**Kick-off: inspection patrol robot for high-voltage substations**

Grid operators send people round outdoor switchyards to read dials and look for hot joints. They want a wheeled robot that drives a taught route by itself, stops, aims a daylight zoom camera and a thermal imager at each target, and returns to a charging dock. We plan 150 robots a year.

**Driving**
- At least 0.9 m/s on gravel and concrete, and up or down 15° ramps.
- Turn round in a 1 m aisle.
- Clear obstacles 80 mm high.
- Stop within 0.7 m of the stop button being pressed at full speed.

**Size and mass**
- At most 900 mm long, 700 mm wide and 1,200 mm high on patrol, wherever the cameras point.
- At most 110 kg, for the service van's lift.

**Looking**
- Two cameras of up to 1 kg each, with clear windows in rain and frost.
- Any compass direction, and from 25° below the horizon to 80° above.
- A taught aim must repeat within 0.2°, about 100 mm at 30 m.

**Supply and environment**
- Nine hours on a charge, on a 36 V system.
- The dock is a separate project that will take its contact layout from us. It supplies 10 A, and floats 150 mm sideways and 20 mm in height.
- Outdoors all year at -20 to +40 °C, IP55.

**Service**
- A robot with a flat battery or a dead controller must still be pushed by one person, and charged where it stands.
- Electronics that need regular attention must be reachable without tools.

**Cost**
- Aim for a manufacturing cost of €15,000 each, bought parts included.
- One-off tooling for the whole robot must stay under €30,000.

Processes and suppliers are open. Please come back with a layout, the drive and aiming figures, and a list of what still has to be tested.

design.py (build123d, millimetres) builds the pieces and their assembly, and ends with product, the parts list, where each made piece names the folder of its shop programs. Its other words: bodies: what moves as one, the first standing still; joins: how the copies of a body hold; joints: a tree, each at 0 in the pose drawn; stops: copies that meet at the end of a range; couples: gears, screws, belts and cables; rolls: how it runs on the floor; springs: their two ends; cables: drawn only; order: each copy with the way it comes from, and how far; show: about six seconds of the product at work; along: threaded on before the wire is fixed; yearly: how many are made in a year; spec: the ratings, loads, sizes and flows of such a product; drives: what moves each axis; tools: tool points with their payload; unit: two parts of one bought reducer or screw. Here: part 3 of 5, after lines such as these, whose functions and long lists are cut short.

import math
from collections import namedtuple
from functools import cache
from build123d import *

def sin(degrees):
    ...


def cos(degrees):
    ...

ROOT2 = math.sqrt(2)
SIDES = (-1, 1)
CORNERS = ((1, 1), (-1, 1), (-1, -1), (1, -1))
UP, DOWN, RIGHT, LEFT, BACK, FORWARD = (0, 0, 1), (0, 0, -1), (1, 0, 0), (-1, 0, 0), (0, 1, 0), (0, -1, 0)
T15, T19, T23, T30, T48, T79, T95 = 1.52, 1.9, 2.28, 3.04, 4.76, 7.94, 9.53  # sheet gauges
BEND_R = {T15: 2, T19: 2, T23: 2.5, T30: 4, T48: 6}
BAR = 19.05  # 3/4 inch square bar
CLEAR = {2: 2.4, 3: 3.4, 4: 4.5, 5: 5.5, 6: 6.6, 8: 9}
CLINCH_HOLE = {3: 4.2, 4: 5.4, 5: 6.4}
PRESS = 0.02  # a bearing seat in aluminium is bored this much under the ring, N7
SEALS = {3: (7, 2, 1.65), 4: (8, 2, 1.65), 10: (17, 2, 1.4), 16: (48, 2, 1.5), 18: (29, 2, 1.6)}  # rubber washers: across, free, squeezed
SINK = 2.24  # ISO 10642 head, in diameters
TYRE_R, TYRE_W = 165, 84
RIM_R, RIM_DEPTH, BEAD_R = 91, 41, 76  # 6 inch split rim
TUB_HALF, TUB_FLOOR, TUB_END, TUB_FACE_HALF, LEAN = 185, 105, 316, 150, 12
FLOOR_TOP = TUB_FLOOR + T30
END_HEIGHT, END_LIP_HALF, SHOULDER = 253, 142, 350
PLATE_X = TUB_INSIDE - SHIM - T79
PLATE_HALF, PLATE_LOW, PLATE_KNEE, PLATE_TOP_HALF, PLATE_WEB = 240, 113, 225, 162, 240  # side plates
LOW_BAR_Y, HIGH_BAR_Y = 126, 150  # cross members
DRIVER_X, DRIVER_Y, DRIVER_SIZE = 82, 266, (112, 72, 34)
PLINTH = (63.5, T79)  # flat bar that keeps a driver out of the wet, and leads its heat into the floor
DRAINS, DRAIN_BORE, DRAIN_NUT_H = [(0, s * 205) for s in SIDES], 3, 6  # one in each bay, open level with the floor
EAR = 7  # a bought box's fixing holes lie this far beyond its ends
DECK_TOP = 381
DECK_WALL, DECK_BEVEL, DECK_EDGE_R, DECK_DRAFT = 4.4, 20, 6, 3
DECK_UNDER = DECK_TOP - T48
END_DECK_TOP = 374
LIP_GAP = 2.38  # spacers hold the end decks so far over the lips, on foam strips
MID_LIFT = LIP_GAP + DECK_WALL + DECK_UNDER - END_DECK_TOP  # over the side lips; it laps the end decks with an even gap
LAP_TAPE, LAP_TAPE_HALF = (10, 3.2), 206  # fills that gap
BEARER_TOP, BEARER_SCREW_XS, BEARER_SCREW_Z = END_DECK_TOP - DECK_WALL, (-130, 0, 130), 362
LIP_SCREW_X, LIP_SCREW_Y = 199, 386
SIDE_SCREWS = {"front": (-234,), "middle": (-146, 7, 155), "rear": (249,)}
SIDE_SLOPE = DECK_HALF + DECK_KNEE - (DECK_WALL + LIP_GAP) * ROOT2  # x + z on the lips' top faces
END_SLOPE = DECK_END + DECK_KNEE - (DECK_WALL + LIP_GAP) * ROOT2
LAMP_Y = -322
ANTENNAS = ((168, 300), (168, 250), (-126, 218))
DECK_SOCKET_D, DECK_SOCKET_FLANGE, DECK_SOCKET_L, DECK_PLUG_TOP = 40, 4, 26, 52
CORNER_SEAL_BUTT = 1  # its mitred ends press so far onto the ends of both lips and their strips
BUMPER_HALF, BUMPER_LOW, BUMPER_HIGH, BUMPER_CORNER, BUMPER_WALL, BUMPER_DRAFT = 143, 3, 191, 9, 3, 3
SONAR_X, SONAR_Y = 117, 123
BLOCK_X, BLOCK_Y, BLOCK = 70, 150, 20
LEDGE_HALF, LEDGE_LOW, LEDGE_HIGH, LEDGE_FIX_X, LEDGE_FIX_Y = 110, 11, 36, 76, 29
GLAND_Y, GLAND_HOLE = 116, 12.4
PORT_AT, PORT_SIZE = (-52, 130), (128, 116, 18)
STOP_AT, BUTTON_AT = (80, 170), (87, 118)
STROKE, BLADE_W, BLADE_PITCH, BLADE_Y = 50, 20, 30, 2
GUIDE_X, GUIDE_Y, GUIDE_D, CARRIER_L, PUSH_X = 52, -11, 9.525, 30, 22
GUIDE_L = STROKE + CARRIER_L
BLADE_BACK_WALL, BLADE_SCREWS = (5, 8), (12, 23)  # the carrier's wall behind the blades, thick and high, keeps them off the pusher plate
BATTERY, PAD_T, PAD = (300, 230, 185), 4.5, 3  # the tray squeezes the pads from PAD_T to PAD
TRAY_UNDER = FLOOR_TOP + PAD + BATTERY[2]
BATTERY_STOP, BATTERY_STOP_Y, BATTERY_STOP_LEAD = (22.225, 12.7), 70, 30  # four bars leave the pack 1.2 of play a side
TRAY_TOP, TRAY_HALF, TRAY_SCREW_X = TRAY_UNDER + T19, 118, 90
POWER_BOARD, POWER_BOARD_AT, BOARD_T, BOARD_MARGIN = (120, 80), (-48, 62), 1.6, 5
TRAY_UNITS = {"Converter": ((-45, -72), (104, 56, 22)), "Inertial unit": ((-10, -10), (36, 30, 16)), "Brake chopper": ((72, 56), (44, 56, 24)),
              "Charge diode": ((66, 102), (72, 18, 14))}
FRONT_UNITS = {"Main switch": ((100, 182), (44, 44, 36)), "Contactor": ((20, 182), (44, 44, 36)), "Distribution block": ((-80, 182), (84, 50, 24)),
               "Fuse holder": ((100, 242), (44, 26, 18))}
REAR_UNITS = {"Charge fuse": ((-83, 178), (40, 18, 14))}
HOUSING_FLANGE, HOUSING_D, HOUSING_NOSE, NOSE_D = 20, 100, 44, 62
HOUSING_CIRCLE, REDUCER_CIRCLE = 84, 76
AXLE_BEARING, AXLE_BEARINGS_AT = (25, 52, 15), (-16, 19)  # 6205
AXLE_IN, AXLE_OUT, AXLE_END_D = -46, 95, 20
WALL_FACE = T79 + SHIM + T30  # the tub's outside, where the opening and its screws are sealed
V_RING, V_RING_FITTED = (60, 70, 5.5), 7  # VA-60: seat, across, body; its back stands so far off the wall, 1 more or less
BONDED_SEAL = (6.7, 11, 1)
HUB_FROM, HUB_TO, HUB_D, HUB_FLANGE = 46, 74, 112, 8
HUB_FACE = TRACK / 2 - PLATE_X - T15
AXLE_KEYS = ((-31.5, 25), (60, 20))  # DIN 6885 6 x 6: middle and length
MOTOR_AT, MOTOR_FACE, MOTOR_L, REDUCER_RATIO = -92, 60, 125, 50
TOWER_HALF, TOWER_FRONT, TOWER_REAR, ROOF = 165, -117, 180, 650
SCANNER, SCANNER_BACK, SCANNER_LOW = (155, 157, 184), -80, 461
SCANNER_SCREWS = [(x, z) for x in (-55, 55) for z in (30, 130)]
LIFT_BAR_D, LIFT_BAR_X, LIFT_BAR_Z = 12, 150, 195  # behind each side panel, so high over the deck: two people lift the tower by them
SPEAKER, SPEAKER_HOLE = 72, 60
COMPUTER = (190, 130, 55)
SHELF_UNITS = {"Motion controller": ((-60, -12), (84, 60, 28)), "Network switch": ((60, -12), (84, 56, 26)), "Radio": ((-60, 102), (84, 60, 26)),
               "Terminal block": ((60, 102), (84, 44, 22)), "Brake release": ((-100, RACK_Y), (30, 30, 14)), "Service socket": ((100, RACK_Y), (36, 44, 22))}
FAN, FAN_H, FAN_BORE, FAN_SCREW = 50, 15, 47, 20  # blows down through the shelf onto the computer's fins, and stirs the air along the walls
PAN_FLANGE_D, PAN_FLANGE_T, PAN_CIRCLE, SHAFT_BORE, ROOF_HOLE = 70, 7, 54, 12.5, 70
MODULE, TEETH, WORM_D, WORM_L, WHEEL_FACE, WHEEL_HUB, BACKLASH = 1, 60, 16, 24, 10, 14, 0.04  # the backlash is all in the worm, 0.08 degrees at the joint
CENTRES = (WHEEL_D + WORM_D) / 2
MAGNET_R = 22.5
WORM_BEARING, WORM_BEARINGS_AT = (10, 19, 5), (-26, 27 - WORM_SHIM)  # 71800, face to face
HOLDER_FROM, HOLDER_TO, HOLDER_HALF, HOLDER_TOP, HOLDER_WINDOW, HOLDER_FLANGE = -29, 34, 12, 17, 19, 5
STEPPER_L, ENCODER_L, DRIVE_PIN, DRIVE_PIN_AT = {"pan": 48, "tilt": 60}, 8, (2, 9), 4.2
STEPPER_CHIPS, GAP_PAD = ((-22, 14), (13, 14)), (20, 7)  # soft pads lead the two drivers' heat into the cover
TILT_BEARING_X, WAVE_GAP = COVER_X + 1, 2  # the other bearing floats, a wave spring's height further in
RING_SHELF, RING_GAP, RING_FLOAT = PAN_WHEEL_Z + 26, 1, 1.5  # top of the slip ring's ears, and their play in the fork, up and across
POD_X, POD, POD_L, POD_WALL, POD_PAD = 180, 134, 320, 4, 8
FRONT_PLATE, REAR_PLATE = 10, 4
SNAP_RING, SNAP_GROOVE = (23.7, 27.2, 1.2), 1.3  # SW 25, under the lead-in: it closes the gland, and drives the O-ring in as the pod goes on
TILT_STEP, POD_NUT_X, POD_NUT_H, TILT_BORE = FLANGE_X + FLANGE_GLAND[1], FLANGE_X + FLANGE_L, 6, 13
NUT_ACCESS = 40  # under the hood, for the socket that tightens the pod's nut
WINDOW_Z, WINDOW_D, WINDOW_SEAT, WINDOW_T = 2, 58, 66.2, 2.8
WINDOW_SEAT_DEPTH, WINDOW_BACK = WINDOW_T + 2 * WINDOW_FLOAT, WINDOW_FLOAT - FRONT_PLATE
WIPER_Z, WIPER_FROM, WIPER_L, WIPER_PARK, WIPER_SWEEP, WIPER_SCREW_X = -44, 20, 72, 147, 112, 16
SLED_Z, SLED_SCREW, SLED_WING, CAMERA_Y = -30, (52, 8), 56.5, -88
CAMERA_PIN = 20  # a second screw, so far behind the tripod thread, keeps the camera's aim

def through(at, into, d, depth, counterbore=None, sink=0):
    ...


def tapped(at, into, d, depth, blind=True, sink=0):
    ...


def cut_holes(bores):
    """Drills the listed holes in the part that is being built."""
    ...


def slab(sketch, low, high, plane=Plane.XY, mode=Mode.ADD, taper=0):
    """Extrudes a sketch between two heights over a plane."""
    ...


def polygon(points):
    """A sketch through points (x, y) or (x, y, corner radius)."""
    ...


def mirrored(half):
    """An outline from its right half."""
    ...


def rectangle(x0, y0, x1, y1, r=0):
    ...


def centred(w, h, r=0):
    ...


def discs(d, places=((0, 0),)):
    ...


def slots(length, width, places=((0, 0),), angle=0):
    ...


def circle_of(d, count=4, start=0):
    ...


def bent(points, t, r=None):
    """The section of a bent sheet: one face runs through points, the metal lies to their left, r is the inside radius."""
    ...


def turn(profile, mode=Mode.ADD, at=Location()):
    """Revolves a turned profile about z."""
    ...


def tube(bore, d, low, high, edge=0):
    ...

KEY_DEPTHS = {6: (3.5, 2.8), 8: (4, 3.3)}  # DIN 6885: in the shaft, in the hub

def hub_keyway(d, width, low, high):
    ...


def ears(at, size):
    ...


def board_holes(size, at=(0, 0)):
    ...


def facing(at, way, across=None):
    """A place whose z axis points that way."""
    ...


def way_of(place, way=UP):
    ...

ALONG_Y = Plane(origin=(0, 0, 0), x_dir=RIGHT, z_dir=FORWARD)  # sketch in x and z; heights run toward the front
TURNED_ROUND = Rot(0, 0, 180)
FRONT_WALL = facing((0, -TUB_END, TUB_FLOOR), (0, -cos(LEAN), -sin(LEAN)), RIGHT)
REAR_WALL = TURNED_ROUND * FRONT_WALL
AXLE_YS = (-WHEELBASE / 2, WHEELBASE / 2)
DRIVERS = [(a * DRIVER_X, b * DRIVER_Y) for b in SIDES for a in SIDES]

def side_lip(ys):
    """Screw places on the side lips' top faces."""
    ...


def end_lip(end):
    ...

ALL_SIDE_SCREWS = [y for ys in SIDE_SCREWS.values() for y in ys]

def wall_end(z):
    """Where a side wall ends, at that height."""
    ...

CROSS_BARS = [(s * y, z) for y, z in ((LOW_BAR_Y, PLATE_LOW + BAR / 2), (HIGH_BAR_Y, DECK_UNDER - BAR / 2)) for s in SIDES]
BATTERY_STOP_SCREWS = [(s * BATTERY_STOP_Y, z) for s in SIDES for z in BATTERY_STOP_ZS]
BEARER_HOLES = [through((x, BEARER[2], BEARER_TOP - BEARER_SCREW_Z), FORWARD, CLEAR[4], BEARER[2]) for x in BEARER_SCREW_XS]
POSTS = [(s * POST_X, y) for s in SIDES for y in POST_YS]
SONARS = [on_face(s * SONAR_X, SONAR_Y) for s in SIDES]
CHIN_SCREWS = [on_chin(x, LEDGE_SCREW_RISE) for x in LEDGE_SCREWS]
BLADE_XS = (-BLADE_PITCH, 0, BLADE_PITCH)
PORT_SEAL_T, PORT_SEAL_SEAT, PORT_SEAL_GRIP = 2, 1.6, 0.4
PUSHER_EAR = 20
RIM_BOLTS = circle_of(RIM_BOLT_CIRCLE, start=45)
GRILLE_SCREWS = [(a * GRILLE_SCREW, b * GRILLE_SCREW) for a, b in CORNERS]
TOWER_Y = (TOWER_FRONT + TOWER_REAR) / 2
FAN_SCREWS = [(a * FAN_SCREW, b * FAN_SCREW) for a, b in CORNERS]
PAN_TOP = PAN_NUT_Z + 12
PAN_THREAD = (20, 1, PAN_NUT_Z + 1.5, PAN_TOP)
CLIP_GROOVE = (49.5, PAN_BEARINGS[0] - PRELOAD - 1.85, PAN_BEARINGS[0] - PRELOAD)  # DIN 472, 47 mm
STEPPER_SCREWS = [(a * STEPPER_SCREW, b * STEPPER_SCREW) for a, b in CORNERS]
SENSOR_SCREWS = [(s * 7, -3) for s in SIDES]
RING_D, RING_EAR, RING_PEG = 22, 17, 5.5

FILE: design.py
# ================================================================ wiper: x runs along the arm, z out from the window
WIPER_HUB, WIPER_HUB_ENDS, WIPER_HUB_LOW = (12.7, 14.287), (-13.5, 12), 1
WIPER_HUB_TOP, WIPER_SLOT, WIPER_SLOT_FLOOR, WIPER_SET_Z = WIPER_HUB_LOW + WIPER_HUB[1], 3.175, 7.6, 4.3
WIPER_PIN, ARM_HALF, ARM_TAIL = 2, 2.5, -12.5
ARM_HINGE, BLADE_PIVOT = (8, 12.5), ((WIPER_FROM + WIPER_L) / 2, 10.2)
# 1.2 N/mm x 3 under the arm's tail presses the blade on with 1.5 N
SPRING_X, SPRING_D, SPRING_WIRE, SPRING_COILS, SPRING_FREE, SPRING_FITTED = -8, 5, 0.5, 5, 10, 7
SPRING_TOP = ARM_HINGE[1] - ARM_HALF
SPRING_SEAT = SPRING_TOP - SPRING_FITTED
TAIL_R = math.hypot(ARM_HINGE[0] - ARM_TAIL, ARM_HALF)
ARM_LIFT = math.degrees(math.asin((ARM_HINGE[1] - WIPER_SLOT_FLOOR) / TAIL_R) - math.asin(ARM_HALF / TAIL_R))
WIPER_BORE = through((0, 0, WIPER_HUB_TOP), DOWN, 5, WIPER_HUB[1])
WIPER_HUB_HOLES = [through((ARM_HINGE[0], -WIPER_HUB[0] / 2, ARM_HINGE[1]), BACK, WIPER_PIN - PRESS, WIPER_HUB[0]), tapped((0, -WIPER_HUB[0] / 2, WIPER_SET_Z), BACK, 3, WIPER_HUB[0] / 2 - 2, False)]
WIPER_ARM_HOLES = [through((x, -T30 / 2, z), BACK, WIPER_PIN + 0.1, T30) for x, z in (ARM_HINGE, BLADE_PIVOT)]


@cache
def make_wiper_hub():
    with BuildPart() as hub:
        slab(rectangle(-WIPER_HUB[0] / 2, WIPER_HUB_LOW, WIPER_HUB[0] / 2, WIPER_HUB_TOP), *WIPER_HUB_ENDS, Plane.YZ)
        slab(rectangle(-WIPER_SLOT / 2, WIPER_SLOT_FLOOR, WIPER_SLOT / 2, WIPER_HUB_TOP), *WIPER_HUB_ENDS, Plane.YZ, Mode.SUBTRACT)
        slab(discs(SPRING_D + 0.5, [(SPRING_X, 0)]), SPRING_SEAT, WIPER_HUB_TOP, mode=Mode.SUBTRACT)
        cut_holes([WIPER_BORE] + WIPER_HUB_HOLES)
    return hub.part


@cache
def make_wiper_arm():
    """A peg under its tail centres the spring."""
    (tip, z), top, knee = BLADE_PIVOT, ARM_HINGE[1] + ARM_HALF, WIPER_FROM
    peg = [(SPRING_X - 1, SPRING_TOP), (SPRING_X - 1, SPRING_TOP - 2), (SPRING_X + 1, SPRING_TOP - 2), (SPRING_X + 1, SPRING_TOP)]
    with BuildPart() as arm:
        slab(polygon([(ARM_TAIL, top, 1), (ARM_TAIL, SPRING_TOP), *peg, (knee, SPRING_TOP), (tip - 5, z - ARM_HALF), (tip + ARM_HALF, z - ARM_HALF, 2), (tip + ARM_HALF, z + ARM_HALF, 2), (knee, top)]),
             -T30 / 2, T30 / 2, ALONG_Y)
        cut_holes(WIPER_ARM_HOLES)
    return arm.part


@cache
def make_wiper_spring():
    with BuildPart() as spring:
        turn(tube(SPRING_D - 2 * SPRING_WIRE, SPRING_D, 0, SPRING_FITTED))
    return spring.part


# ================================================================ bought parts: fasteners
CAP_HEAD = {2: (3.8, 1.5), 3: (5.5, 2.5), 4: (7, 3), 5: (8.5, 4), 6: (10, 5)}  # ISO 4762: head, key
BUTTON_HEAD = {3: (5.7, 1.65, 2), 4: (7.6, 2.2, 2.5), 5: (9.5, 2.75, 3), 6.35: (11.1, 3.35, 4), 8: (14, 4.4, 5)}  # ISO 7380: head, height, key
SUNK_KEY = {3: 2, 5: 3, 6: 4}


def hexagon(flats):
    return polygon(circle_of(flats / cos(30), 6))


@cache
def make_cap_screw(d, length):
    head, key = CAP_HEAD[d]
    with BuildPart() as screw:
        turn([(0, -length), (d, -length, 0.1 * d), (d, 0), (head, 0), (head, d, 0.08 * d), (0, d)])
        slab(hexagon(key), 0.45 * d, d, mode=Mode.SUBTRACT)
    return screw.part


@cache
def make_button_screw(d, length):
    head, height, key = BUTTON_HEAD[d]
    with BuildPart() as screw:
        with BuildSketch(Plane.XZ):
            with BuildLine():
                Polyline((0.65 * key, height), (0, height), (0, -length), (0.39 * d, -length), (d / 2, 0.11 * d - length), (d / 2, 0), (head / 2, 0), (head / 2, 0.15 * height))
                RadiusArc((head / 2, 0.15 * height), (0.65 * key, height), -0.6 * head)
            make_face()
        revolve(axis=Axis.Z)
        slab(hexagon(key), 0.35 * height, height, mode=Mode.SUBTRACT)
    return screw.part


@cache
def make_sunk_screw(d, length):
    with BuildPart() as screw:
        turn([(0, -length), (d, -length, 0.1 * d), (d, (1 - SINK) * d / 2), (SINK * d, 0), (0, 0)])
        slab(hexagon(SUNK_KEY[d]), -0.4 * d, 0, mode=Mode.SUBTRACT)
    return screw.part


@cache
def make_set_screw(d, length):
    with BuildPart() as screw:
        turn([(0, -length), (d, -length, 0.12 * d), (d, 0), (0, 0)])
        slab(hexagon(d / 2), -0.39 * length, 0, mode=Mode.SUBTRACT)
    return screw.part


@cache
def make_rim_bolt():
    with BuildPart() as bolt:
        turn([(0, -12), (8, -12, 0.6), (8, 0), (0, 0)])
        slab(hexagon(13), 0, 5.3)
    return bolt.part


@cache
def make_nut(d, flats, height):
    with BuildPart() as nut:
        slab(hexagon(flats), 0, height)
        turn(tube(0, flats / cos(30) + 0.1, 0, height, 0.06 * flats), Mode.INTERSECT)
        slab(discs(d), 0, height, mode=Mode.SUBTRACT)
    return nut.part


@cache
def make_lock_nut(d, flats, height):
    with BuildPart() as nut:
        add(make_nut(d, flats, 0.65 * height))
        turn([(d, 0.6 * height), (0.96 * flats, 0.6 * height), (0.96 * flats, height, 0.08 * flats), (d, height)])
    return nut.part


@cache
def make_bearing_nut(height):
    with BuildPart() as nut:
        turn(tube(PAN_THREAD[0], 32, 0, height, 0.5))
        with BuildSketch():
            with PolarLocations(16, 4):
                Rectangle(4, 4)
        extrude(amount=height, mode=Mode.SUBTRACT)
    return nut.part


@cache
def make_wave_spring():
    """Four waves, drawn 0.3 into the ring and the shoulder that they press on."""
    sheet, swing = 0.45, WAVE_GAP / 2 + 0.3 - 0.45 / 2

    def rim(d):
        return Edge.make_spline([(d / 2 * cos(a), d / 2 * sin(a), (WAVE_GAP - sheet) / 2 + swing * cos(4 * a)) for a in range(0, 360, 15)], periodic=True)

    with BuildPart() as spring:
        add(Solid.extrude(Face.make_surface_from_curves(rim(39), rim(46.5)), (0, 0, sheet)))
    return spring.part


@cache
def make_lap_tape():
    """As it lies under the middle deck."""
    (width, t), slope = LAP_TAPE, SIDE_SLOPE + MID_LIFT * ROOT2
    with BuildPart() as tape:
        slab(bent(mirrored([(LAP_TAPE_HALF, slope - LAP_TAPE_HALF), (slope - DECK_UNDER, DECK_UNDER)]), t, BEND_R[T48] - t), -width / 2, width / 2, ALONG_Y)
    return tape.part

@cache
def make_ring(bore, d, low, high, edge=0):
    """Washers, spacers, standoffs, pins and bearing rings."""
    with BuildPart() as ring:
        turn(tube(bore, d, low, high, edge))
    return ring.part


def make_sealing_washer(d):
    across, free, squeezed = SEALS[d]
    return make_ring(d + 0.1, across, squeezed - free, squeezed)


@cache
def make_clinch_nut(d, body, height):
    with BuildPart() as nut:
        turn([(d, -0.9), (CLINCH_HOLE[d], -0.9), (CLINCH_HOLE[d], 0), (body, 0), (body, height), (d, height)])
    return nut.part


@cache
def make_key(width, height, length):
    with BuildPart() as key:
        slab(slots(length - 0.05, width, angle=90), 0, height, Plane.YZ)
    return key.part


@cache
def make_o_ring(bore, cord):
    with BuildPart() as ring:
        Torus((bore + cord) / 2, cord / 2)
    return ring.part


@cache
def make_lip_seal(bore, d, width):
    with BuildPart() as seal:
        turn([(d - 4, 0), (d + 0.2, 0, 0.4), (d + 0.2, width, 0.4), (bore + 2, width), (bore - 0.3, 1.5), (bore + 1.5, 0.5), (bore + 4, 0.5), (bore + 5, width - 1.5), (d - 4, width - 1.5)])
    return seal.part


@cache
def make_v_ring():
    """Its lip, 9 from its back when free, is drawn 0.3 into the wall at z = 0."""
    (seat, d, body), back = V_RING, V_RING_FITTED
    with BuildPart() as ring:
        turn([(seat, back), (seat, back - body), (seat + 3, back - body - 0.5), (d - 2, -0.3), (d, -0.3), (d, 0.5), (seat + 4, back - body + 1), (d, back - body + 2), (d - 3, back)])
    return ring.part


@cache
def make_circlip():
    with BuildPart() as clip:
        turn(tube(42.5, CLIP_GROOVE[0], 0, 1.75))
        slab(rectangle(0, -5, 30, 5), 0, 1.75, mode=Mode.SUBTRACT)
    return clip.part


@cache
def make_snap_ring():
    bore, d, t = SNAP_RING
    with BuildPart() as ring:
        turn(tube(bore, d, 0, t))
        slab(rectangle(-d, -1, 0, 1), 0, t, mode=Mode.SUBTRACT)
    return ring.part


@cache
def make_knob():
    with BuildPart() as knob:
        turn([(0, -12), (5, -12, 0.5), (5, 0), (12, 0), (12, 3), (19, 3, 0.8), (19, 11, 1.5), (0, 11)])
        slab(discs(2, circle_of(19.6, 12)), 3, 11, mode=Mode.SUBTRACT)
    return knob.part


@cache
def make_pillar(height, rubber):
    """Tapped M4 at both ends: a rubber mount, or a hexagon spacer."""
    depth = 6 if rubber else 12
    with BuildPart() as pillar:
        slab(discs(16) if rubber else hexagon(8), 0, height)
        for z in (0, height - depth):
            slab(discs(4), z, z + depth, mode=Mode.SUBTRACT)
    return pillar.part


# ================================================================ bought parts: wheels and their drives
TYRE_BEAD = [(BEAD_R - 0.6, 0), (BEAD_R - 0.4, RIM_DEPTH - 13), (BEAD_R + 3, RIM_DEPTH - 9), (RIM_R - 3, RIM_DEPTH - 7), (RIM_R + 2, RIM_DEPTH - 4)]
TYRE_SHOULDER, TREAD_EDGE, TREAD_GROOVES = (TYRE_R - 14, TYRE_W / 2 - 5), (TYRE_R - 4, 25), (7, 20)


@cache
def make_tyre():
    with BuildPart() as tyre:
        with BuildSketch(Plane.XZ):
            with BuildLine():
                for s in SIDES:
                    Polyline(*[(r, s * z) for r, z in TYRE_BEAD])
                    ThreePointArc(*[(r, s * z) for r, z in (TYRE_BEAD[-1], (TYRE_R - 42, TYRE_W / 2), TYRE_SHOULDER)])
                    RadiusArc((TYRE_SHOULDER[0], s * TYRE_SHOULDER[1]), (TREAD_EDGE[0], s * TREAD_EDGE[1]), s * 18)
                ThreePointArc((TREAD_EDGE[0], -TREAD_EDGE[1]), (TYRE_R, 0), TREAD_EDGE)
            make_face()
            with Locations(*[(TYRE_R - z / 8, s * z) for s in SIDES for z in TREAD_GROOVES]):
                Rectangle(4, 1.5, mode=Mode.SUBTRACT)
        revolve(axis=Axis.Z)
    return tyre.part


MOTOR_MOUNT = facing((0, MOTOR_FACE, MOTOR_AT), BACK, RIGHT)
MOTOR_SCREWS = circle_of(70, start=45)  # 60 mm servo flange: 50 pilot, 70 bolt circle, 14 shaft
MOTOR_PLUGS = {"power": (42, 11, 40), "encoder": (42, -11, 108)}
REDUCER_OUT = [(0, MOTOR_AT - 7), (20, MOTOR_AT - 7), (20, MOTOR_AT + 7), (22, MOTOR_AT + 8), (22, -54), (34, -54), (34, -HOUSING_FLANGE + 2), (0, -HOUSING_FLANGE + 2)]
REDUCER_CARRIER = [(0, -58), (46, -58), (46, -48), (0, -48)]  # the planet carrier, whose bearings hold the output in the case; they are left out
REDUCER_IN = [(0, -49.6), (12, -49.6), (12, -36), (26, -36), (26, -5), (0, -5)]


def grown(profile, play):
    return [(d and d + 2 * play, z + play * (1 if k >= len(profile) - 2 else -1)) for k, (d, z) in enumerate(profile)]


@cache
def make_reducer_case():
    face = -HOUSING_FLANGE
    with BuildPart() as case:
        slab(centred(70, 70, 8), face - 14, face)
        turn([(0, MOTOR_AT), (64, MOTOR_AT), (64, face), (AXLE_BEARING[1] - 0.04, face), (AXLE_BEARING[1] - 0.04, AXLE_BEARINGS_AT[0], 0.5), (44, AXLE_BEARINGS_AT[0]), (44, face), (0, face)])
        slab(centred(66, 66, 6), MOTOR_AT - 32, MOTOR_AT + 32)
        turn(tube(0, 54, -30, 0), at=MOTOR_MOUNT)
        slab(centred(60, 60, 5), -12, 0, Plane(MOTOR_MOUNT))
        for profile in (REDUCER_OUT, REDUCER_CARRIER):
            turn(grown(profile, 0.3), Mode.SUBTRACT)
        turn(grown(REDUCER_IN, 0.3), Mode.SUBTRACT, MOTOR_MOUNT)
        turn(tube(0, 50, -5, 0), Mode.SUBTRACT, MOTOR_MOUNT)
        slab(discs(5, circle_of(REDUCER_CIRCLE, start=45)), face - 13, face, mode=Mode.SUBTRACT)
        slab(discs(5, MOTOR_SCREWS), -11, 0, Plane(MOTOR_MOUNT), Mode.SUBTRACT)
    return case.part


@cache
def make_reducer_output():
    with BuildPart() as output:
        turn(REDUCER_OUT)
        turn(REDUCER_CARRIER)
        slab(discs(AXLE_END_D), AXLE_IN - 1, 0, mode=Mode.SUBTRACT)
        hub_keyway(AXLE_END_D, 6, AXLE_IN - 1, 0)
    return output.part


@cache
def make_reducer_input():
    with BuildPart() as sleeve:
        turn(REDUCER_IN)
        slab(discs(14), -31, 0, mode=Mode.SUBTRACT)
        slab(rectangle(0, -2.5, 9.3, 2.5), -31, 0, mode=Mode.SUBTRACT)
    return sleeve.part


@cache
def make_wheel_stator():
    with BuildPart() as motor:
        slab(centred(60, 60, 5), 0, 8)
        slab(polygon(mirrored([(11, -30), (30, -11), (30, 11), (11, 30)])), 8, MOTOR_L)
        turn(tube(0, 49.97, -3, 0, 0.4))
        for x, y, z in MOTOR_PLUGS.values():
            slab(rectangle(15, y - 7, x, y + 7, 2), z - 8, z + 8)
        slab(discs(CLEAR[5], MOTOR_SCREWS), 0, 8, mode=Mode.SUBTRACT)
        turn([(0, -3), (14.4, -3), (14.4, 11.5), (35, 11.5), (35, 62.5), (14.4, 62.5), (14.4, 112.5), (0, 112.5)], Mode.SUBTRACT)
    return motor.part


@cache
def make_wheel_rotor():
    with BuildPart() as rotor:
        turn([(0, -30), (14, -30, 0.5), (14, 12), (34, 12), (34, 62), (14, 62), (14, 112), (0, 112)])
        slab(rectangle(0, -2.49, 9, 2.49), -28, -8)
    return rotor.part


# ================================================================ bought parts: electrics
PLUG, PLUG_H = 11, 8


def row(count, y=0):
    return [((k - (count - 1) / 2) * (PLUG + 3), y) for k in range(count)]


SOCKETS = {"Servo driver": [(-11, -24), (11, -24), (-44, -24), (44, -24), (-44, 0), (44, 0)], "Converter": [(-30, 0)], "Inertial unit": row(1), "Contactor": row(3), "Fuse holder": row(2), "Charge fuse": row(2),
           "Charge diode": row(5), "Service socket": row(2, -14), "Brake chopper": row(1), "Main switch": row(3, 12), "Brake release": row(1, 8), "Distribution block": row(5, -13) + row(5, 13),
           "Motion controller": row(6, -14) + row(2, 14), "Network switch": row(6), "Radio": row(5), "Terminal block": row(4, -12) + row(4, 12)}
COMPUTER_SOCKETS = (-70, -40, -10, 40, 70)


@cache
def make_unit(size, name=None):
    """A boxed unit on two fixing ears, with its keyed sockets on top."""
    with BuildPart() as unit:
        slab(centred(*size[:2], 3), 0, size[2])
        slab(centred(size[0] + 2 * EAR + 10, 16, 4), 0, 2)
        slab(discs(CLEAR[4], ears((0, 0), size)), 0, 2, mode=Mode.SUBTRACT)
        for at in SOCKETS.get(name, ()):
            slab(Pos(*at) * centred(PLUG, PLUG, 1), size[2], size[2] + PLUG_H)
    return unit.part


@cache
def make_switch(size, name):
    """A boxed unit with a lever."""
    with BuildPart() as switch:
        add(make_unit(size, name))
        slab(Pos(0, -size[1] / 4) * centred(10, 5, 2), size[2], size[2] + PLUG_H)
    return switch.part


@cache
def make_round_top(name, bore, d, y):
    """A boxed unit on the shelf with a push button or a round socket."""
    size = SHELF_UNITS[name][1]
    with BuildPart() as unit:
        add(make_unit(size, name))
        turn(tube(bore, d, 0, PLUG_H, 0.5), at=Pos(0, y, size[2]))
    return unit.part


@cache
def make_fan():
    """Its blades are left out"""
    with BuildPart() as fan:
        slab(centred(FAN, FAN, 4), 0, FAN_H)
        for d, places in ((FAN_BORE, [(0, 0)]), (CLEAR[3], FAN_SCREWS)):
            slab(discs(d, places), 0, FAN_H, mode=Mode.SUBTRACT)
        for angle in (0, 90):
            slab(slots(FAN - 1, 3, angle=angle), 0, 2)
        slab(discs(24), 0, FAN_H - 1)
    return fan.part


@cache
def make_computer():
    with BuildPart() as computer:
        add(make_unit(COMPUTER))
        for k in range(-8, 9):
            slab(Pos(10 * k, 0) * centred(6, COMPUTER[1]), COMPUTER[2] - 12, COMPUTER[2], mode=Mode.SUBTRACT)
        for x in COMPUTER_SOCKETS:
            slab(Pos(x, 28) * centred(16, 13, 1), 0, COMPUTER[1] / 2 + PLUG_H, ALONG_Y)
    return computer.part


BATTERY_POSTS = {"plus": (135, 5), "minus": (135, -30), "charge": (135, 70), "return": (135, 95)}


@cache
def make_battery():
    with BuildPart() as battery:
        slab(centred(*BATTERY[:2], 8), 0, BATTERY[2])
        slab(discs(16, list(BATTERY_POSTS.values())), BATTERY[2], BATTERY[2] + 10)
    return battery.part


@cache
def make_turned(*profile):
    with BuildPart() as part:
        turn(profile)
    return part.part


STOP_BUTTON = ((0, -42), (19, -42), (19, -16), (22, -16), (22, 0), (30, 0), (30, 8, 1), (18, 8), (18, 16), (40, 16, 1), (40, 24), (30, 29), (0, 31))
POWER_BUTTON = ((0, -28), (13, -28), (13, -14), (16, -14), (16, 0), (20, 0), (20, 2, 0.6), (13, 2), (13, 4, 0.5), (0, 4))
WORM_INNER_RING = ((WORM_BEARING[0], 0), (12.9, 0), (15.4, WORM_BEARING[2]), (WORM_BEARING[0], WORM_BEARING[2]))
WORM_OUTER_RING = ((12.96, 0), (WORM_BEARING[1], 0, 0.3), (WORM_BEARING[1], WORM_BEARING[2], 0.3), (15.46, WORM_BEARING[2]))
GLAND = ((5, -8), (12, -8), (12, 0), (16, 0), (16, 4), (14, 4), (14, 16, 3), (5, 16))
TERMINAL_BOOT = ((15.8, 0), (21, 0), (21, 13), (10, 18), (7, 18), (7, 12), (15.8, 10))
DECK_SOCKET = ((0, -DECK_SOCKET_FLANGE), (48, -DECK_SOCKET_FLANGE, 1), (48, 0), (DECK_SOCKET_D, 0), (DECK_SOCKET_D, 13, 0.8), (36, 13), (36, DECK_SOCKET_L, 0.8), (0, DECK_SOCKET_L))
DECK_PLUG = ((36, 14, 0.5), (43, 14, 0.5), (43, 32, 1), (35, 32), (35, DECK_PLUG_TOP, 2), (0, DECK_PLUG_TOP), (0, DECK_SOCKET_L), (36, DECK_SOCKET_L))
POD_SOCKET = ((0, -12), (TILT_BORE - 0.1, -12, 0.5), (TILT_BORE - 0.1, 0), (16, 0), (16, 2), (12, 2), (12, 10, 0.5), (0, 10))
POD_PLUG = ((12, 2, 0.5), (15, 2), (15, 26, 2), (0, 26), (0, 11), (12, 11))
BLANKING_PLUG = ((NUT_ACCESS - 6, 0), (NUT_ACCESS - 6, -POD_PAD), (NUT_ACCESS + 0.8, -POD_PAD, 1), (NUT_ACCESS + 0.8, 0), (NUT_ACCESS + 5, 0), (NUT_ACCESS + 5, 3, 1), (0, 3), (0, 0))
MICROPHONE = ((0, -18), (16, -18), (16, 0), (20, 0), (20, 5, 1), (0, 5))
SONAR = ((0, -24), (18, -24, 0.5), (18, 0), (30, 0), (30, 3, 1.5), (16, 3), (16, 1), (0, 1))
SONAR_FACE = tuple(tube(0, 15.9, 1, 2.5))
LAMP_BASE = ((0, -16), (16, -16), (16, 0), (50, 0), (50, 14, 1), (0, 14))
ANTENNA = ((0, -14), (10, -14), (10, 0), (17, 0), (17, 22, 1), (19, 22), (19, 44), (6, 60), (2.5, 72), (2.5, 112), (5.5, 114), (5.5, 130), (2.5, 132), (2.5, 196), (5.5, 198), (5.5, 214), (2.5, 216), (2.5, 262), (4.5, 263), (4.5, 269, 1), (0, 269))
POD_LAMP = ((0, -20), (16, -20, 0.5), (16, -2), (19.8, -2), (19.8, 0), (14, 0), (11, -1.5), (0, -1.5))
CAMERA_GLASS = ((0, WINDOW_BACK), (WINDOW_SEAT - 0.3, WINDOW_BACK), (WINDOW_SEAT - 0.3, WINDOW_BACK + WINDOW_T), (WINDOW_D - 0.3, WINDOW_BACK + WINDOW_T), (WINDOW_D - 0.3, 0, 0.3), (0, 0))


@cache
def make_drain_plug():
    """Cross holes let the water in from the floor's face; the filter in its head is left out"""
    with BuildPart() as plug:
        turn([(DRAIN_BORE, -10), (12, -10), (12, 0), (17, 0), (17, 7, 1.5), (DRAIN_BORE, 7)])
        for plane in (Plane.YZ, ALONG_Y):
            slab(discs(DRAIN_BORE, [(0, -T30 - 1)]), -7, 7, plane, Mode.SUBTRACT)
    return plug.part


@cache
def make_drain_nut():
    """Its slots face the floor, and a relief joins them to the plug's cross holes however it is turned."""
    with BuildPart() as nut:
        add(make_nut(12, 19, DRAIN_NUT_H))
        slab(discs(14), 0, 2, mode=Mode.SUBTRACT)
        for angle in (30, 90, 150):
            slab(slots(30, DRAIN_BORE, angle=angle), 0, 2, mode=Mode.SUBTRACT)
    return nut.part


@cache
def make_lamp_dome():
    with BuildPart() as dome:
        with Locations((0, 0, 14)):
            Sphere(24)
        slab(discs(60), -20, 14, mode=Mode.SUBTRACT)
    return dome.part


@cache
def make_pusher_case():
    with BuildPart() as case:
        turn(tube(0, 28, -85, 0, 1))
        slab(slots(2 * PUSHER_EAR + 12, 14, angle=90), -4, 0)
        slab(discs(CLEAR[4], [(0, s * PUSHER_EAR) for s in SIDES]), -4, 0, mode=Mode.SUBTRACT)
        slab(discs(10.1), -70, 0, mode=Mode.SUBTRACT)
    return case.part


@cache
def make_pusher_rod():
    with BuildPart() as rod:
        turn([(0, -68), (10, -68), (10, T48, 0.4), (5, T48), (5, T48 - 12), (0, T48 - 12)])
    return rod.part


@cache
def make_speaker():
    with BuildPart() as speaker:
        slab(centred(SPEAKER, SPEAKER, 5), 0, 6)
        turn([(0, 6), (60, 6), (36, 16), (36, 26), (0, 26)])
        turn([(0, 0), (56, 0), (20, 10), (0, 8)], Mode.SUBTRACT)
        slab(discs(3, GRILLE_SCREWS), 0, 6, mode=Mode.SUBTRACT)
    return speaker.part


SCANNER_FRAME, SCANNER_AXIS, SCANNER_BODY_H, SCANNER_LID, SCANNER_RECESS = 70, -80, 73, 177, 17
SCANNER_PLUGS = (-20, 20)


def scanner_plan(half, nose, r):
    return polygon(mirrored([(half, -nose, r), (half, 1 - SCANNER_FRAME)]))


@cache
def make_scanner_body():
    """Its back is y = 0."""
    half, height = SCANNER[0] / 2, SCANNER[2]
    with BuildPart() as body:
        slab(rectangle(-half, 0, half, height, 5), 0, SCANNER_FRAME, ALONG_Y)
        slab(scanner_plan(half, SCANNER[1], 66), 0, SCANNER_BODY_H)
        slab(scanner_plan(half - 2, SCANNER[1] - 1, 67), SCANNER_LID, height)
        slab(polygon([(-48, -1), (-14, 29, 25), (half + 1, 29), (half + 1, -1)]), SCANNER[1] - SCANNER_RECESS, SCANNER[1] + 1, ALONG_Y, Mode.SUBTRACT)  # display recess
        slab(rectangle(2 - SCANNER_FRAME, 3, 28 - SCANNER_FRAME, SCANNER_BODY_H + 8, 3), -half, -half - 1, Plane.YZ)  # side cover
        slab(discs(16, [(x, 80) for x in SCANNER_PLUGS]), -12, 0, ALONG_Y)
        slab(discs(6, SCANNER_SCREWS), 0, 11, ALONG_Y, Mode.SUBTRACT)
    return body.part


@cache
def make_scanner_window():
    half, sill, brow = SCANNER[0] / 2 - 3, 99, 153
    with BuildPart() as window:
        for low, high in ((SCANNER_BODY_H, sill), (brow, SCANNER_LID)):
            slab(scanner_plan(half, SCANNER[1] - 2, 68), low, high)
        turn([(0, sill), (142, sill), (118, brow), (0, brow)], at=Pos(0, SCANNER_AXIS))
        slab(rectangle(-half, 1 - SCANNER_FRAME, half, -4 - SCANNER_FRAME), sill, brow)
        slab(rectangle(-100, -SCANNER_FRAME, 100, 10), 0, 200, mode=Mode.SUBTRACT)
    return window.part


@cache
def make_stepper_stator(length):
    with BuildPart() as motor:
        slab(polygon(mirrored([(17, -21), (21, -17), (21, 17), (17, 21)])), 0, 8)
        slab(polygon(mirrored([(14, -21), (21, -14), (21, 14), (14, 21)])), 8, length)
        slab(discs(30), length, length + ENCODER_L)
        turn(tube(15, 22, -2, 0))
        turn([(0, 0), (5.2, 0), (5.2, 7.7), (22.6, 7.7), (22.6, 34.3), (0, 34.3)], Mode.SUBTRACT)
        slab(discs(3, STEPPER_SCREWS), 0, 5, mode=Mode.SUBTRACT)
        slab(rectangle(-26, -7, -20, 7), 26, 38)
    return motor.part


@cache
def make_stepper_rotor():
    with BuildPart() as rotor:
        turn([(0, -24), (5, -24, 0.3), (5, 8), (22, 8), (22, 34), (0, 34)])
        slab(discs(DRIVE_PIN[0], [(0, -DRIVE_PIN_AT)]), -DRIVE_PIN[1] / 2, DRIVE_PIN[1] / 2, Plane.YZ)
    return rotor.part


@cache
def make_gap_pad():
    with BuildPart() as pad:
        slab(centred(GAP_PAD[0], GAP_PAD[0]), 0, GAP_PAD[1])
    return pad.part


@cache
def make_home_sensor():
    """Sits on the worm holder, with its nose over the wheel's magnet."""
    nose = CENTRES - MAGNET_R
    with BuildPart() as sensor:
        slab(rectangle(-11, -9, 11, nose + 3, 2), HOLDER_TOP, HOLDER_TOP + 4)
        slab(rectangle(-4, nose - 2.5, 4, nose + 3), WHEEL_FACE / 2 + 2, HOLDER_TOP)
        slab(discs(CLEAR[3], SENSOR_SCREWS), HOLDER_TOP, HOLDER_TOP + 4, mode=Mode.SUBTRACT)
    return sensor.part


RING_TOP = 26


@cache
def make_slip_ring_stator():
    with BuildPart() as stator:
        turn([(12.2, -4), (RING_D, -4), (RING_D, RING_TOP, 1), (0, RING_TOP), (0, 20.2), (12.2, 20.2)])
        slab(slots(2 * RING_EAR + 9, 10), -4, 0)
        slab(discs(12.2), -4, 0, mode=Mode.SUBTRACT)
        slab(discs(3, [(s * RING_EAR, 0) for s in SIDES]), -4, 0, mode=Mode.SUBTRACT)
    return stator.part


RING_SEAT = PAN_TOP - RING_SHELF
SLIP_RING_ROTOR = ((0, RING_SEAT - 8), (SHAFT_BORE + 0.09, RING_SEAT - 8, 0.5), (SHAFT_BORE + 0.09, RING_SEAT), (16, RING_SEAT), (16, -4.3), (12, -4.3), (12, 20), (0, 20))
CAMERA_H = WINDOW_Z - SLED_Z


@cache
def make_camera(lens, body, nose):
    """Stands on z = 0 over its tripod thread, and looks along -y."""
    with BuildPart() as camera:
        slab(rectangle(-28, 0, 28, 2 * CAMERA_H - 4, 4), -body, 22, ALONG_Y)
        turn([(0, 22), (lens, 22), (lens, nose, 1), (lens - 8, nose), (lens - 14, nose - 3), (0, nose - 3)], at=facing((0, 0, CAMERA_H), FORWARD))
        slab(discs(6.35), 0, 9, mode=Mode.SUBTRACT)  # ISO 1222 tripod socket, 1/4-20
        slab(discs(3, [(0, CAMERA_PIN)]), 0, 6, mode=Mode.SUBTRACT)
    return camera.part


@cache
def make_wiper_case():
    with BuildPart() as case:
        slab(centred(22, 17, 2), -19, 0)
        slab(centred(2 * WIPER_SCREW_X + 8, 9, 3), -2.5, 0)
        slab(discs(CLEAR[3], [(s * WIPER_SCREW_X, 0) for s in SIDES]), -2.5, 0, mode=Mode.SUBTRACT)
        slab(discs(5.1), -8, 0, mode=Mode.SUBTRACT)
    return case.part


@cache
def make_wiper_shaft():
    top = FRONT_PLATE + WIPER_SLOT_FLOOR
    with BuildPart() as shaft:
        turn(tube(0, 4.97, -7.8, top, 0.3))
        slab(rectangle(-3, -3, 3, -2), FRONT_PLATE + WIPER_HUB_LOW, top, mode=Mode.SUBTRACT)
    return shaft.part


BLADE_BACK, BLADE_ROCK = (4.2, 7.2), (-5.7, 3)  # lifted, it rocks until it meets the arm or the cap


@cache
def make_wiper_blade():
    """It rocks on the arm in a yoke at its middle."""
    x, z = BLADE_PIVOT
    with BuildPart() as blade:
        slab(rectangle(WIPER_FROM, -2, WIPER_L, 2), *BLADE_BACK)
        slab(rectangle(x - 3, BLADE_BACK[0], x + 3, z + ARM_HALF, 1), -3, 3, ALONG_Y)
        slab(rectangle(WIPER_FROM, -WIPER_SLOT / 2, WIPER_L, WIPER_SLOT / 2), BLADE_BACK[1], z + ARM_HALF, mode=Mode.SUBTRACT)
        slab(discs(WIPER_PIN - PRESS, [BLADE_PIVOT]), -3, 3, ALONG_Y, Mode.SUBTRACT)
    return blade.part


@cache
def make_wiper_rubber():
    """Its thin lip folds over as it sweeps, and is drawn 0.1 into the window."""
    with BuildPart() as rubber:
        slab(polygon(mirrored([(0.3, -0.1), (0.3, 3), (1.2, 3.4), (1.2, BLADE_BACK[0])])), WIPER_FROM, WIPER_L, Plane.YZ)
    return rubber.part


# ================================================================ layout, in the order of assembly
PLACES, BODIES, JOINS = {}, {"chassis": []}, []
HERE = Location()


def fit(piece, body, *places):
    """Adds copies of a piece to a body, and gives their names."""
    known = PLACES.setdefault(piece, [])
    names = [f"{piece}-{len(known) + k + 1}" for k in range(len(places))]
    known += places
    BODIES.setdefault(body, []).extend(names)
    return names


def join(names, to, how):
    JOINS.extend([name, to[0], how] for name in names)
    return names


def put(names, way=None, travel=30):
    return [{"put": names, **({"from": [round(v, 5) for v in way], "travel": travel} if way else {})}]


def along(names, *moves):
    return [{"put": names, "path": [[round(v, 4) for v in move] for move in moves]}]


def each(piece, body, places, travel=30, into=None, how="press", way=UP):
    """Fits copies that each come in along their own axis."""
    names, steps = fit(piece, body, *places), {}
    if into:
        join(names, into, how)
    for name, place in zip(names, places):
        steps.setdefault(tuple(round(v, 5) + 0.0 for v in way_of(place, way)), []).append(name)
    return [step for way, names in steps.items() for step in put(names, way, travel)]


def group(name, steps, way=None, travel=30, moves=()):
    return [{"group": name, "steps": steps}] + (along(["@" + name], *moves) if moves else put(["@" + name], way, travel))


def on(frame, points, z, way=UP):
    """Places at points of a frame's xy plane, lifted to z."""
    return [frame * facing((*p, z), way, RIGHT) for p in points]


def bearing(name, inner_body, outer_body, place, shaft=None, housing=None, shift=0):
    """A ring is pressed where its shaft or housing is named; a preload shifts the outer one."""
    rings = join(fit(f"{name} inner ring", inner_body, place), shaft, "press") if shaft else fit(f"{name} inner ring", inner_body, place)
    outer = fit(f"{name} outer ring", outer_body, place * Pos(0, 0, shift))
    return rings + (join(outer, housing, "press") if housing else outer)


def studs(sheet, units, z, length=12):
    """Clinch studs up through a sheet whose underside is at z."""
    return each(f"Stud M4x{length}", "chassis", on(HERE, [p for unit in units for p in ears(*unit)], z), 20, sheet, way=DOWN)


UNITS = {}


def boxed(name, at, size, z, frame=HERE, travel=300):
    place = frame * Pos(*at, z)
    UNITS.setdefault(name, []).append((place, size))
    return each(name, "chassis", [place], travel) + each("Lock nut M4", "chassis", on(place, ears((0, 0), size), 2), 15)


def on_wall(wall, units):
    return [step for name, (at, size) in units.items() for step in boxed(name, (0, 0), size, T30, on(wall, [at], 0, DOWN)[0], 15)]


def on_seal(place, d):
    return place * Pos(0, 0, SEALS[d][2])


def panel_part(piece, d, place, sheet, face=None, sealed=False):
    """A fitting that goes through a wall from the side its place faces, and is held by a nut behind it."""
    steps, seat = (each(f"Sealing washer M{d}", "chassis", [place], 10), on_seal(place, d)) if sealed else ([], place)
    names = fit(piece, "chassis", seat) + (fit(face, "chassis", seat) if face else [])
    return steps + put(names, way_of(place), 50) + each(f"Panel nut M{d}", "chassis", on(place, [(0, 0)], -sheet, DOWN), 45)


def sealed_screws(screw, d, places, body="chassis"):
    return each(f"Sealing washer M{d}", body, places, 10) + each(screw, body, [on_seal(at, d) for at in places], 15)


def tub():
    pan = fit("Tub pan", "chassis", HERE)
    steps = put(pan)
    ends = {}
    for end, piece, wall in ((-1, "Tub front", FRONT_WALL), (1, "Tub rear", REAR_WALL)):
        ends[end] = join(fit(piece, "chassis", wall), pan, "weld")  # TIG, ground flush
        steps += put(ends[end], (0, end, 0), 80)
    for sheet, lips in ((pan, side_lip(ALL_SIDE_SCREWS)), (ends[-1], end_lip(-1)), (ends[1], end_lip(1))):
        steps += each("Clinch nut M4", "chassis", [at * facing((0, 0, -T30), DOWN) for at in lips], 4, sheet)
    steps += studs(pan, [(at, DRIVER_SIZE) for at in DRIVERS], TUB_FLOOR, 20)
    for end, wall, units in ((-1, FRONT_WALL, FRONT_UNITS), (1, REAR_WALL, REAR_UNITS)):
        steps += each("Stud M4x12", "chassis", on(wall, [p for unit in units.values() for p in ears(*unit)], 0, DOWN), 20, ends[end], way=DOWN)
    steps += each("Drain plug", "chassis", on(HERE, DRAINS, TUB_FLOOR, DOWN)) + each("Drain nut", "chassis", on(HERE, DRAINS, FLOOR_TOP))
    for at in on(FRONT_WALL, [(s * SONAR_X, GLAND_Y) for s in SIDES], -T30, DOWN):
        steps += panel_part("Cable gland", 12, at, T30)
    plates = [facing((s * PLATE_X, 0, 0), (s, 0, 0), (0, s, 0)) for s in SIDES]
    sides = fit("Side plate", "chassis", *plates)
    frame = put(sides[:1]) + put(fit("Cross member", "chassis", *[Pos(0, y, z) * (HERE if y > 0 else TURNED_ROUND) for y, z in CROSS_BARS]), RIGHT)
    frame += put(sides[1:], RIGHT) + each("Sunk screw M6x20", "chassis", [at for plate in plates for at in on(plate, CROSS_BARS, T79)])
    frame += each("Battery stop", "chassis", [side * Pos(PLATE_X - BATTERY_STOP[0] / 2, s * BATTERY_STOP_Y) for side in (HERE, TURNED_ROUND) for s in SIDES], way=LEFT)
    frame += each("Sunk screw M5x16", "chassis", [at for plate in plates for at in on(plate, BATTERY_STOP_SCREWS, T79)])
    steps += group("frame", frame, UP, 280)
    return steps + put(fit("Axle shim", "chassis", *[at for plate in plates for at in on(plate, [(y, TYRE_R) for y in AXLE_YS], T79)]), UP, 280)


def bumper():
    steps = put(fit("Bumper ledge", "chassis", FRONT_WALL), way_of(FRONT_WALL))
    steps += each("Button screw M4x10", "chassis", on(FRONT_WALL, [(s * LEDGE_FIX_X, LEDGE_FIX_Y) for s in SIDES], -T30, DOWN), 15)
    shell = fit("Bumper", "chassis", FRONT_WALL)
    bench = put(shell)
    for at in on(FRONT_WALL, [(s * BLOCK_X, BLOCK_Y) for s in SIDES], 0):
        block = join(fit("Bumper block", "chassis", at), shell, "glue")
        bench += put(block, way_of(at, DOWN), 40) + each("Insert M4", "chassis", [at * facing((0, 0, 0), DOWN)], 10, block)
    for at in SONARS:
        bench += panel_part("Ultrasonic sensor", 18, FRONT_WALL * at, BUMPER_WALL, "Ultrasonic transducer", sealed=True)
    steps += group("bumper", bench, way_of(FRONT_WALL), 60)
    steps += each("Button screw M4x8", "chassis", on(FRONT_WALL, [(s * BLOCK_X, BLOCK_Y) for s in SIDES], -T30, DOWN), 15)
    return steps + sealed_screws("Button screw M3x8", 3, [FRONT_WALL * at for at in CHIN_SCREWS])


WHEELS = {f"{end} {side} wheel": (s, y) for end, y in zip(("front", "rear"), AXLE_YS) for side, s in (("right", -1), ("left", 1))}
MOTORS, DRIVE_PARTS = {}, {}


def axle_frame(s, y):
    return facing((s * PLATE_X, y, TYRE_R), (s, 0, 0), (0, s, 0))


def key_place(frame, d, width, middle):
    return frame * Pos(d / 2 - KEY_DEPTHS[width][0], 0, middle)


def wheel_drive(wheel):
    s, y = WHEELS[wheel]
    at, end, spin = axle_frame(s, y), math.copysign(1, y), wheel + " motor"
    out, back = way_of(at), way_of(at, DOWN)
    housing = fit("Axle housing", "chassis", at)
    axle = fit("Axle", wheel, at)
    spindle = put(axle)
    for z, way in zip(AXLE_BEARINGS_AT, (back, out)):
        spindle += put(bearing("Axle bearing", wheel, "chassis", at * Pos(0, 0, z), axle), way, 75)
    spindle += each("Key 6x6x25", wheel, [key_place(at, AXLE_END_D, 6, AXLE_KEYS[0][0])], 10, way=RIGHT)
    bench = put(housing) + each("Axle seal", "chassis", [at * Pos(0, 0, HOUSING_NOSE - 9)], 70, housing, way=DOWN) + group(wheel + " spindle", spindle, back, 115)
    motor = MOTORS[wheel] = at * MOTOR_MOUNT * Rot(0, 0, 0 if s == end else 180)
    case, gear_in, gear_out = fit("Reducer case", "chassis", at), fit("Reducer input", spin, motor), fit("Reducer output", wheel, at)
    bench += put(case + gear_in + gear_out, back, 45) + each("Cap screw M5x25", "chassis", on(at, circle_of(REDUCER_CIRCLE, start=45), -5.5), 95)
    stator, rotor = fit("Wheel motor", "chassis", motor), join(fit("Wheel motor rotor", spin, motor), gear_in, "press")  # keyed, in the reducer's own clamp hub
    bench += put(stator + rotor, UP, 40) + each("Cap screw M5x16", "chassis", on(motor, MOTOR_SCREWS, 8), 140)
    DRIVE_PARTS[wheel] = (stator + rotor, gear_in + gear_out)
    steps = group(wheel + " drive", bench, moves=[(-s * (AXLE_OUT + 2), 0, 0), (0, end * 34, 0), (0, 0, 280)])
    screws = on(at, circle_of(HOUSING_CIRCLE), WALL_FACE)
    steps += each("Bonded seal M6", "chassis", screws, 10) + each("Cap screw M6x25", "chassis", [seat * Pos(0, 0, BONDED_SEAL[2]) for seat in screws], 35)
    return steps + each("V-ring", "chassis", [at * Pos(0, 0, WALL_FACE)], 90)


TYRES = {}


def road_wheel(wheel):
    at = axle_frame(*WHEELS[wheel])
    out, middle = way_of(at), at * Pos(0, 0, HUB_FACE + T15)
    steps = each("Axle sleeve", wheel, [at], 65) + each("Key 6x6x20", wheel, [key_place(at, AXLE_END_D, 6, AXLE_KEYS[1][0])], 10, way=RIGHT) + each("Hub", wheel, [at], 50)
    steps += each("Washer M16", wheel, [at * Pos(0, 0, HUB_TO)], 20) + each("Axle nut", wheel, [at * Pos(0, 0, HUB_TO + 3)], 20)
    inner, outer = fit("Rim half", wheel, middle * Rot(180, 0, 0)), fit("Rim half", wheel, middle)
    TYRES[wheel] = join(join(fit("Tyre", wheel, middle), inner, "press"), outer, "press")
    steps += group(wheel, put(inner) + put(TYRES[wheel], out, 90) + put(outer, out, 50), out, 80)
    return steps + each("Rim bolt", wheel, on(middle, RIM_BOLTS, T15), 60)


PORT = REAR_WALL * Pos(*PORT_AT)
CARRIER_AT = PORT * Pos(0, 0, -T30 - GUIDE_L)
PUSHER = CARRIER_AT * Pos(PUSH_X, GUIDE_Y, -T48)
GUIDES = [(s * GUIDE_X, GUIDE_Y) for s in SIDES]

def charging_plug():
    out, back, up = way_of(PORT), way_of(PORT, DOWN), way_of(PORT, BACK)
    bench = put(fit("Pusher plate", "chassis", CARRIER_AT * Pos(0, GUIDE_Y, -T48))) + each("Guide rod", "chassis", on(CARRIER_AT, GUIDES, 0))
    bench += each("Button screw M5x12", "chassis", on(CARRIER_AT, GUIDES, -T48, DOWN), 15)
    bench += put(fit("Plug actuator", "chassis", PUSHER) + fit("Plug actuator rod", "plug", PUSHER), back, 15)
    bench += each("Cap screw M4x8", "chassis", on(PUSHER, [(0, s * PUSHER_EAR) for s in SIDES], -4, DOWN), 100)
    bench += each("Blade carrier", "plug", [CARRIER_AT], 90) + each("Cap screw M5x30", "plug", on(CARRIER_AT, [(PUSH_X, GUIDE_Y)], CARRIER_L - 8), 45)
    bench += each("Insert M4", "plug", [CARRIER_AT * facing((x, BLADE_Y, z), BACK) for x in BLADE_XS for z in BLADE_SCREWS], 10, ["Blade carrier-1"])
    bench += each("Charging blade", "plug", [CARRIER_AT * facing((x, BLADE_Y, 0), BACK, LEFT) for x in BLADE_XS], 10)
    bench += each("Button screw M4x8", "plug", [CARRIER_AT * facing((x, BLADE_Y + T30, z), BACK) for x in BLADE_XS for z in BLADE_SCREWS], 15)
    steps = group("charging plug", bench, moves=[Vector(back) * 32, Vector(up) * 190])
    steps += each("Port seal", "chassis", [PORT * Pos(0, 0, (PORT_SEAL_SEAT - PORT_SEAL_T) / 2)], 25) + each("Charging port", "chassis", [PORT]) + each("Port screw", "chassis", on(PORT, GUIDES, PORT_SIZE[2] - 6), 35)
    steps += panel_part("Stop button", 22, REAR_WALL * Pos(*STOP_AT), T30)
    return steps + panel_part("Power button", 16, REAR_WALL * Pos(*BUTTON_AT), T30)


POWER_BOARD_PLACE = Pos(*POWER_BOARD_AT, TRAY_UNDER + 10)


def power():
    steps = each("Driver plinth", "chassis", on(HERE, DRIVERS, FLOOR_TOP), 300)
    for s, y in WHEELS.values():
        steps += boxed("Servo driver", (s * math.copysign(DRIVER_X, y), DRIVER_Y), DRIVER_SIZE, FLOOR_TOP + PLINTH[1], TURNED_ROUND if y < 0 else HERE)
    steps += each("Battery pad", "chassis", [Pos(0, s * 75, FLOOR_TOP) for s in SIDES], 280, ["Tub pan-1"], "glue")  # self-adhesive
    steps += each("Battery", "chassis", [Pos(0, 0, FLOOR_TOP + PAD)], 280)
    steps += each("Terminal boot", "chassis", on(HERE, BATTERY_POSTS.values(), TRAY_UNDER), 20, ["Battery-1"])
    tray = fit("Power tray", "chassis", HERE)
    posts = board_holes(POWER_BOARD, POWER_BOARD_AT)
    bench = put(tray) + studs(tray, TRAY_UNITS.values(), TRAY_UNDER) + each("Standoff M3x10", "chassis", on(HERE, posts, TRAY_UNDER), 20, tray, way=DOWN)
    for name, unit in TRAY_UNITS.items():
        bench += boxed(name, *unit, TRAY_TOP)
    bench += each("Power board", "chassis", [POWER_BOARD_PLACE]) + each("Button screw M3x8", "chassis", on(POWER_BOARD_PLACE, board_holes(POWER_BOARD), BOARD_T), 15)
    steps += group("power tray", bench, UP, 260)
    return steps + each("Cap screw M5x12", "chassis", on(HERE, [(a * TRAY_SCREW_X, b * LOW_BAR_Y) for a, b in CORNERS], PLATE_LOW + BAR + T19), 260)


def end_decks():
    front = put(fit("Front deck", "chassis", HERE)) + panel_part("Status lamp", 16, Pos(0, LAMP_Y, END_DECK_TOP), DECK_WALL, "Status lamp dome", sealed=True)
    rear = put(fit("Rear deck", "chassis", HERE))
    for at in ANTENNAS:
        rear += panel_part("Antenna", 10, Pos(*at, END_DECK_TOP), DECK_WALL, sealed=True)
    for end, deck, bench in ((-1, "Front deck-1", front), (1, "Rear deck-1", rear)):
        corners = [facing((s * (END_LIP_HALF - CORNER_SEAL_BUTT), end * (wall_end(SHOULDER) - CORNER_SEAL_BUTT), END_DECK_TOP - DECK_WALL), UP, (end, -s, 0)) for s in SIDES]
        bench += each("Corner seal", "chassis", corners, 45, [deck], "glue", DOWN)  # contact adhesive
    lips = side_lip(SIDE_SCREWS["front"] + SIDE_SCREWS["rear"]) + end_lip(-1) + end_lip(1)
    sides = [facing((s * LIP_SCREW_X, 0, SIDE_SLOPE - LIP_SCREW_X), (s, 0, 1), (1, 0, -s)) for s in SIDES]
    ends = [facing((0, s * LIP_SCREW_Y, END_SLOPE - LIP_SCREW_Y), (0, s, 1), (0, 1, -s)) for s in SIDES]
    steps = []
    for s in SIDES:
        bearer = facing((0, s * (HIGH_BAR_Y + BAR / 2), BEARER_TOP), DOWN, (-s, 0, 0))
        screws = fit("Button screw M4x12", "chassis", *[bearer * facing(hole.at, BACK) for hole in BEARER_HOLES])
        steps += each("Deck bearer", "chassis", [bearer], way=DOWN) + along(screws, (0, s * 55, 0), (0, 0, 40))
    for strip, places, sheet in (("Front strip", sides, "Tub pan-1"), ("Rear strip", sides, "Tub pan-1"), ("End strip", ends[:1], "Tub front-1"), ("End strip", ends[1:], "Tub rear-1")):
        steps += each(strip, "chassis", places, 15, [sheet], "glue")  # self-adhesive
    steps += each("Lip spacer", "chassis", lips, 15) + group("front deck", front, UP, 60) + group("rear deck", rear, UP, 60)
    steps += sealed_screws("Button screw M4x16", 4, [at * Pos(0, 0, LIP_GAP + DECK_WALL) for at in lips])
    steps += each("Deck strip", "chassis", sides, 15, ["Tub pan-1"], "glue")  # self-adhesive
    return steps + each("Deck spacer", "chassis", side_lip(SIDE_SCREWS["middle"]), 15)


TOWER_FACE = facing((0, TOWER_FRONT, DECK_TOP), FORWARD, RIGHT)
TOWER_BACK = facing((0, TOWER_REAR, DECK_TOP), BACK, LEFT)
PANELS = [facing((s * TOWER_HALF, TOWER_Y, DECK_TOP), (s, 0, 0), (0, s, 0)) for s in SIDES]
SCANNER_AT = Pos(0, SCANNER_BACK, SCANNER_LOW)


def cage():
    """Posts, frames and lifting bars are welded in a jig, the frames by stitches, and the seams sealed."""
    front_right, rear_right, front_left, rear_left = posts = fit("Post", "chassis", *on(HERE, POSTS, DECK_TOP))
    front, rear, right, left = (fit(piece, "chassis", at * Pos(0, 0, -T19)) for piece, at in zip(("Front frame", "Rear frame", "Side frame", "Side frame"), (TOWER_FACE, TOWER_BACK, *PANELS)))
    for frame, pair in ((front, [front_right, front_left]), (rear, [rear_right, rear_left]), (right, [front_right, rear_right]), (left, [front_left, rear_left])):
        join(pair, frame, "weld")
    bars = fit("Lifting bar", "chassis", *[Pos(s * LIFT_BAR_X, TOWER_Y, DECK_TOP + LIFT_BAR_Z) for s in SIDES])
    for bar, pair in zip(bars, ([front_right, rear_right], [front_left, rear_left])):
        join(pair, [bar], "weld")
    join(posts + front + rear + right + left, ["Middle deck-1"], "glue")  # screwed, and bedded in sealant
    return put(rear) + put([rear_right, rear_left], BACK) + put(right + left + bars, FORWARD) + put([front_right, front_left], FORWARD) + put(front, FORWARD)
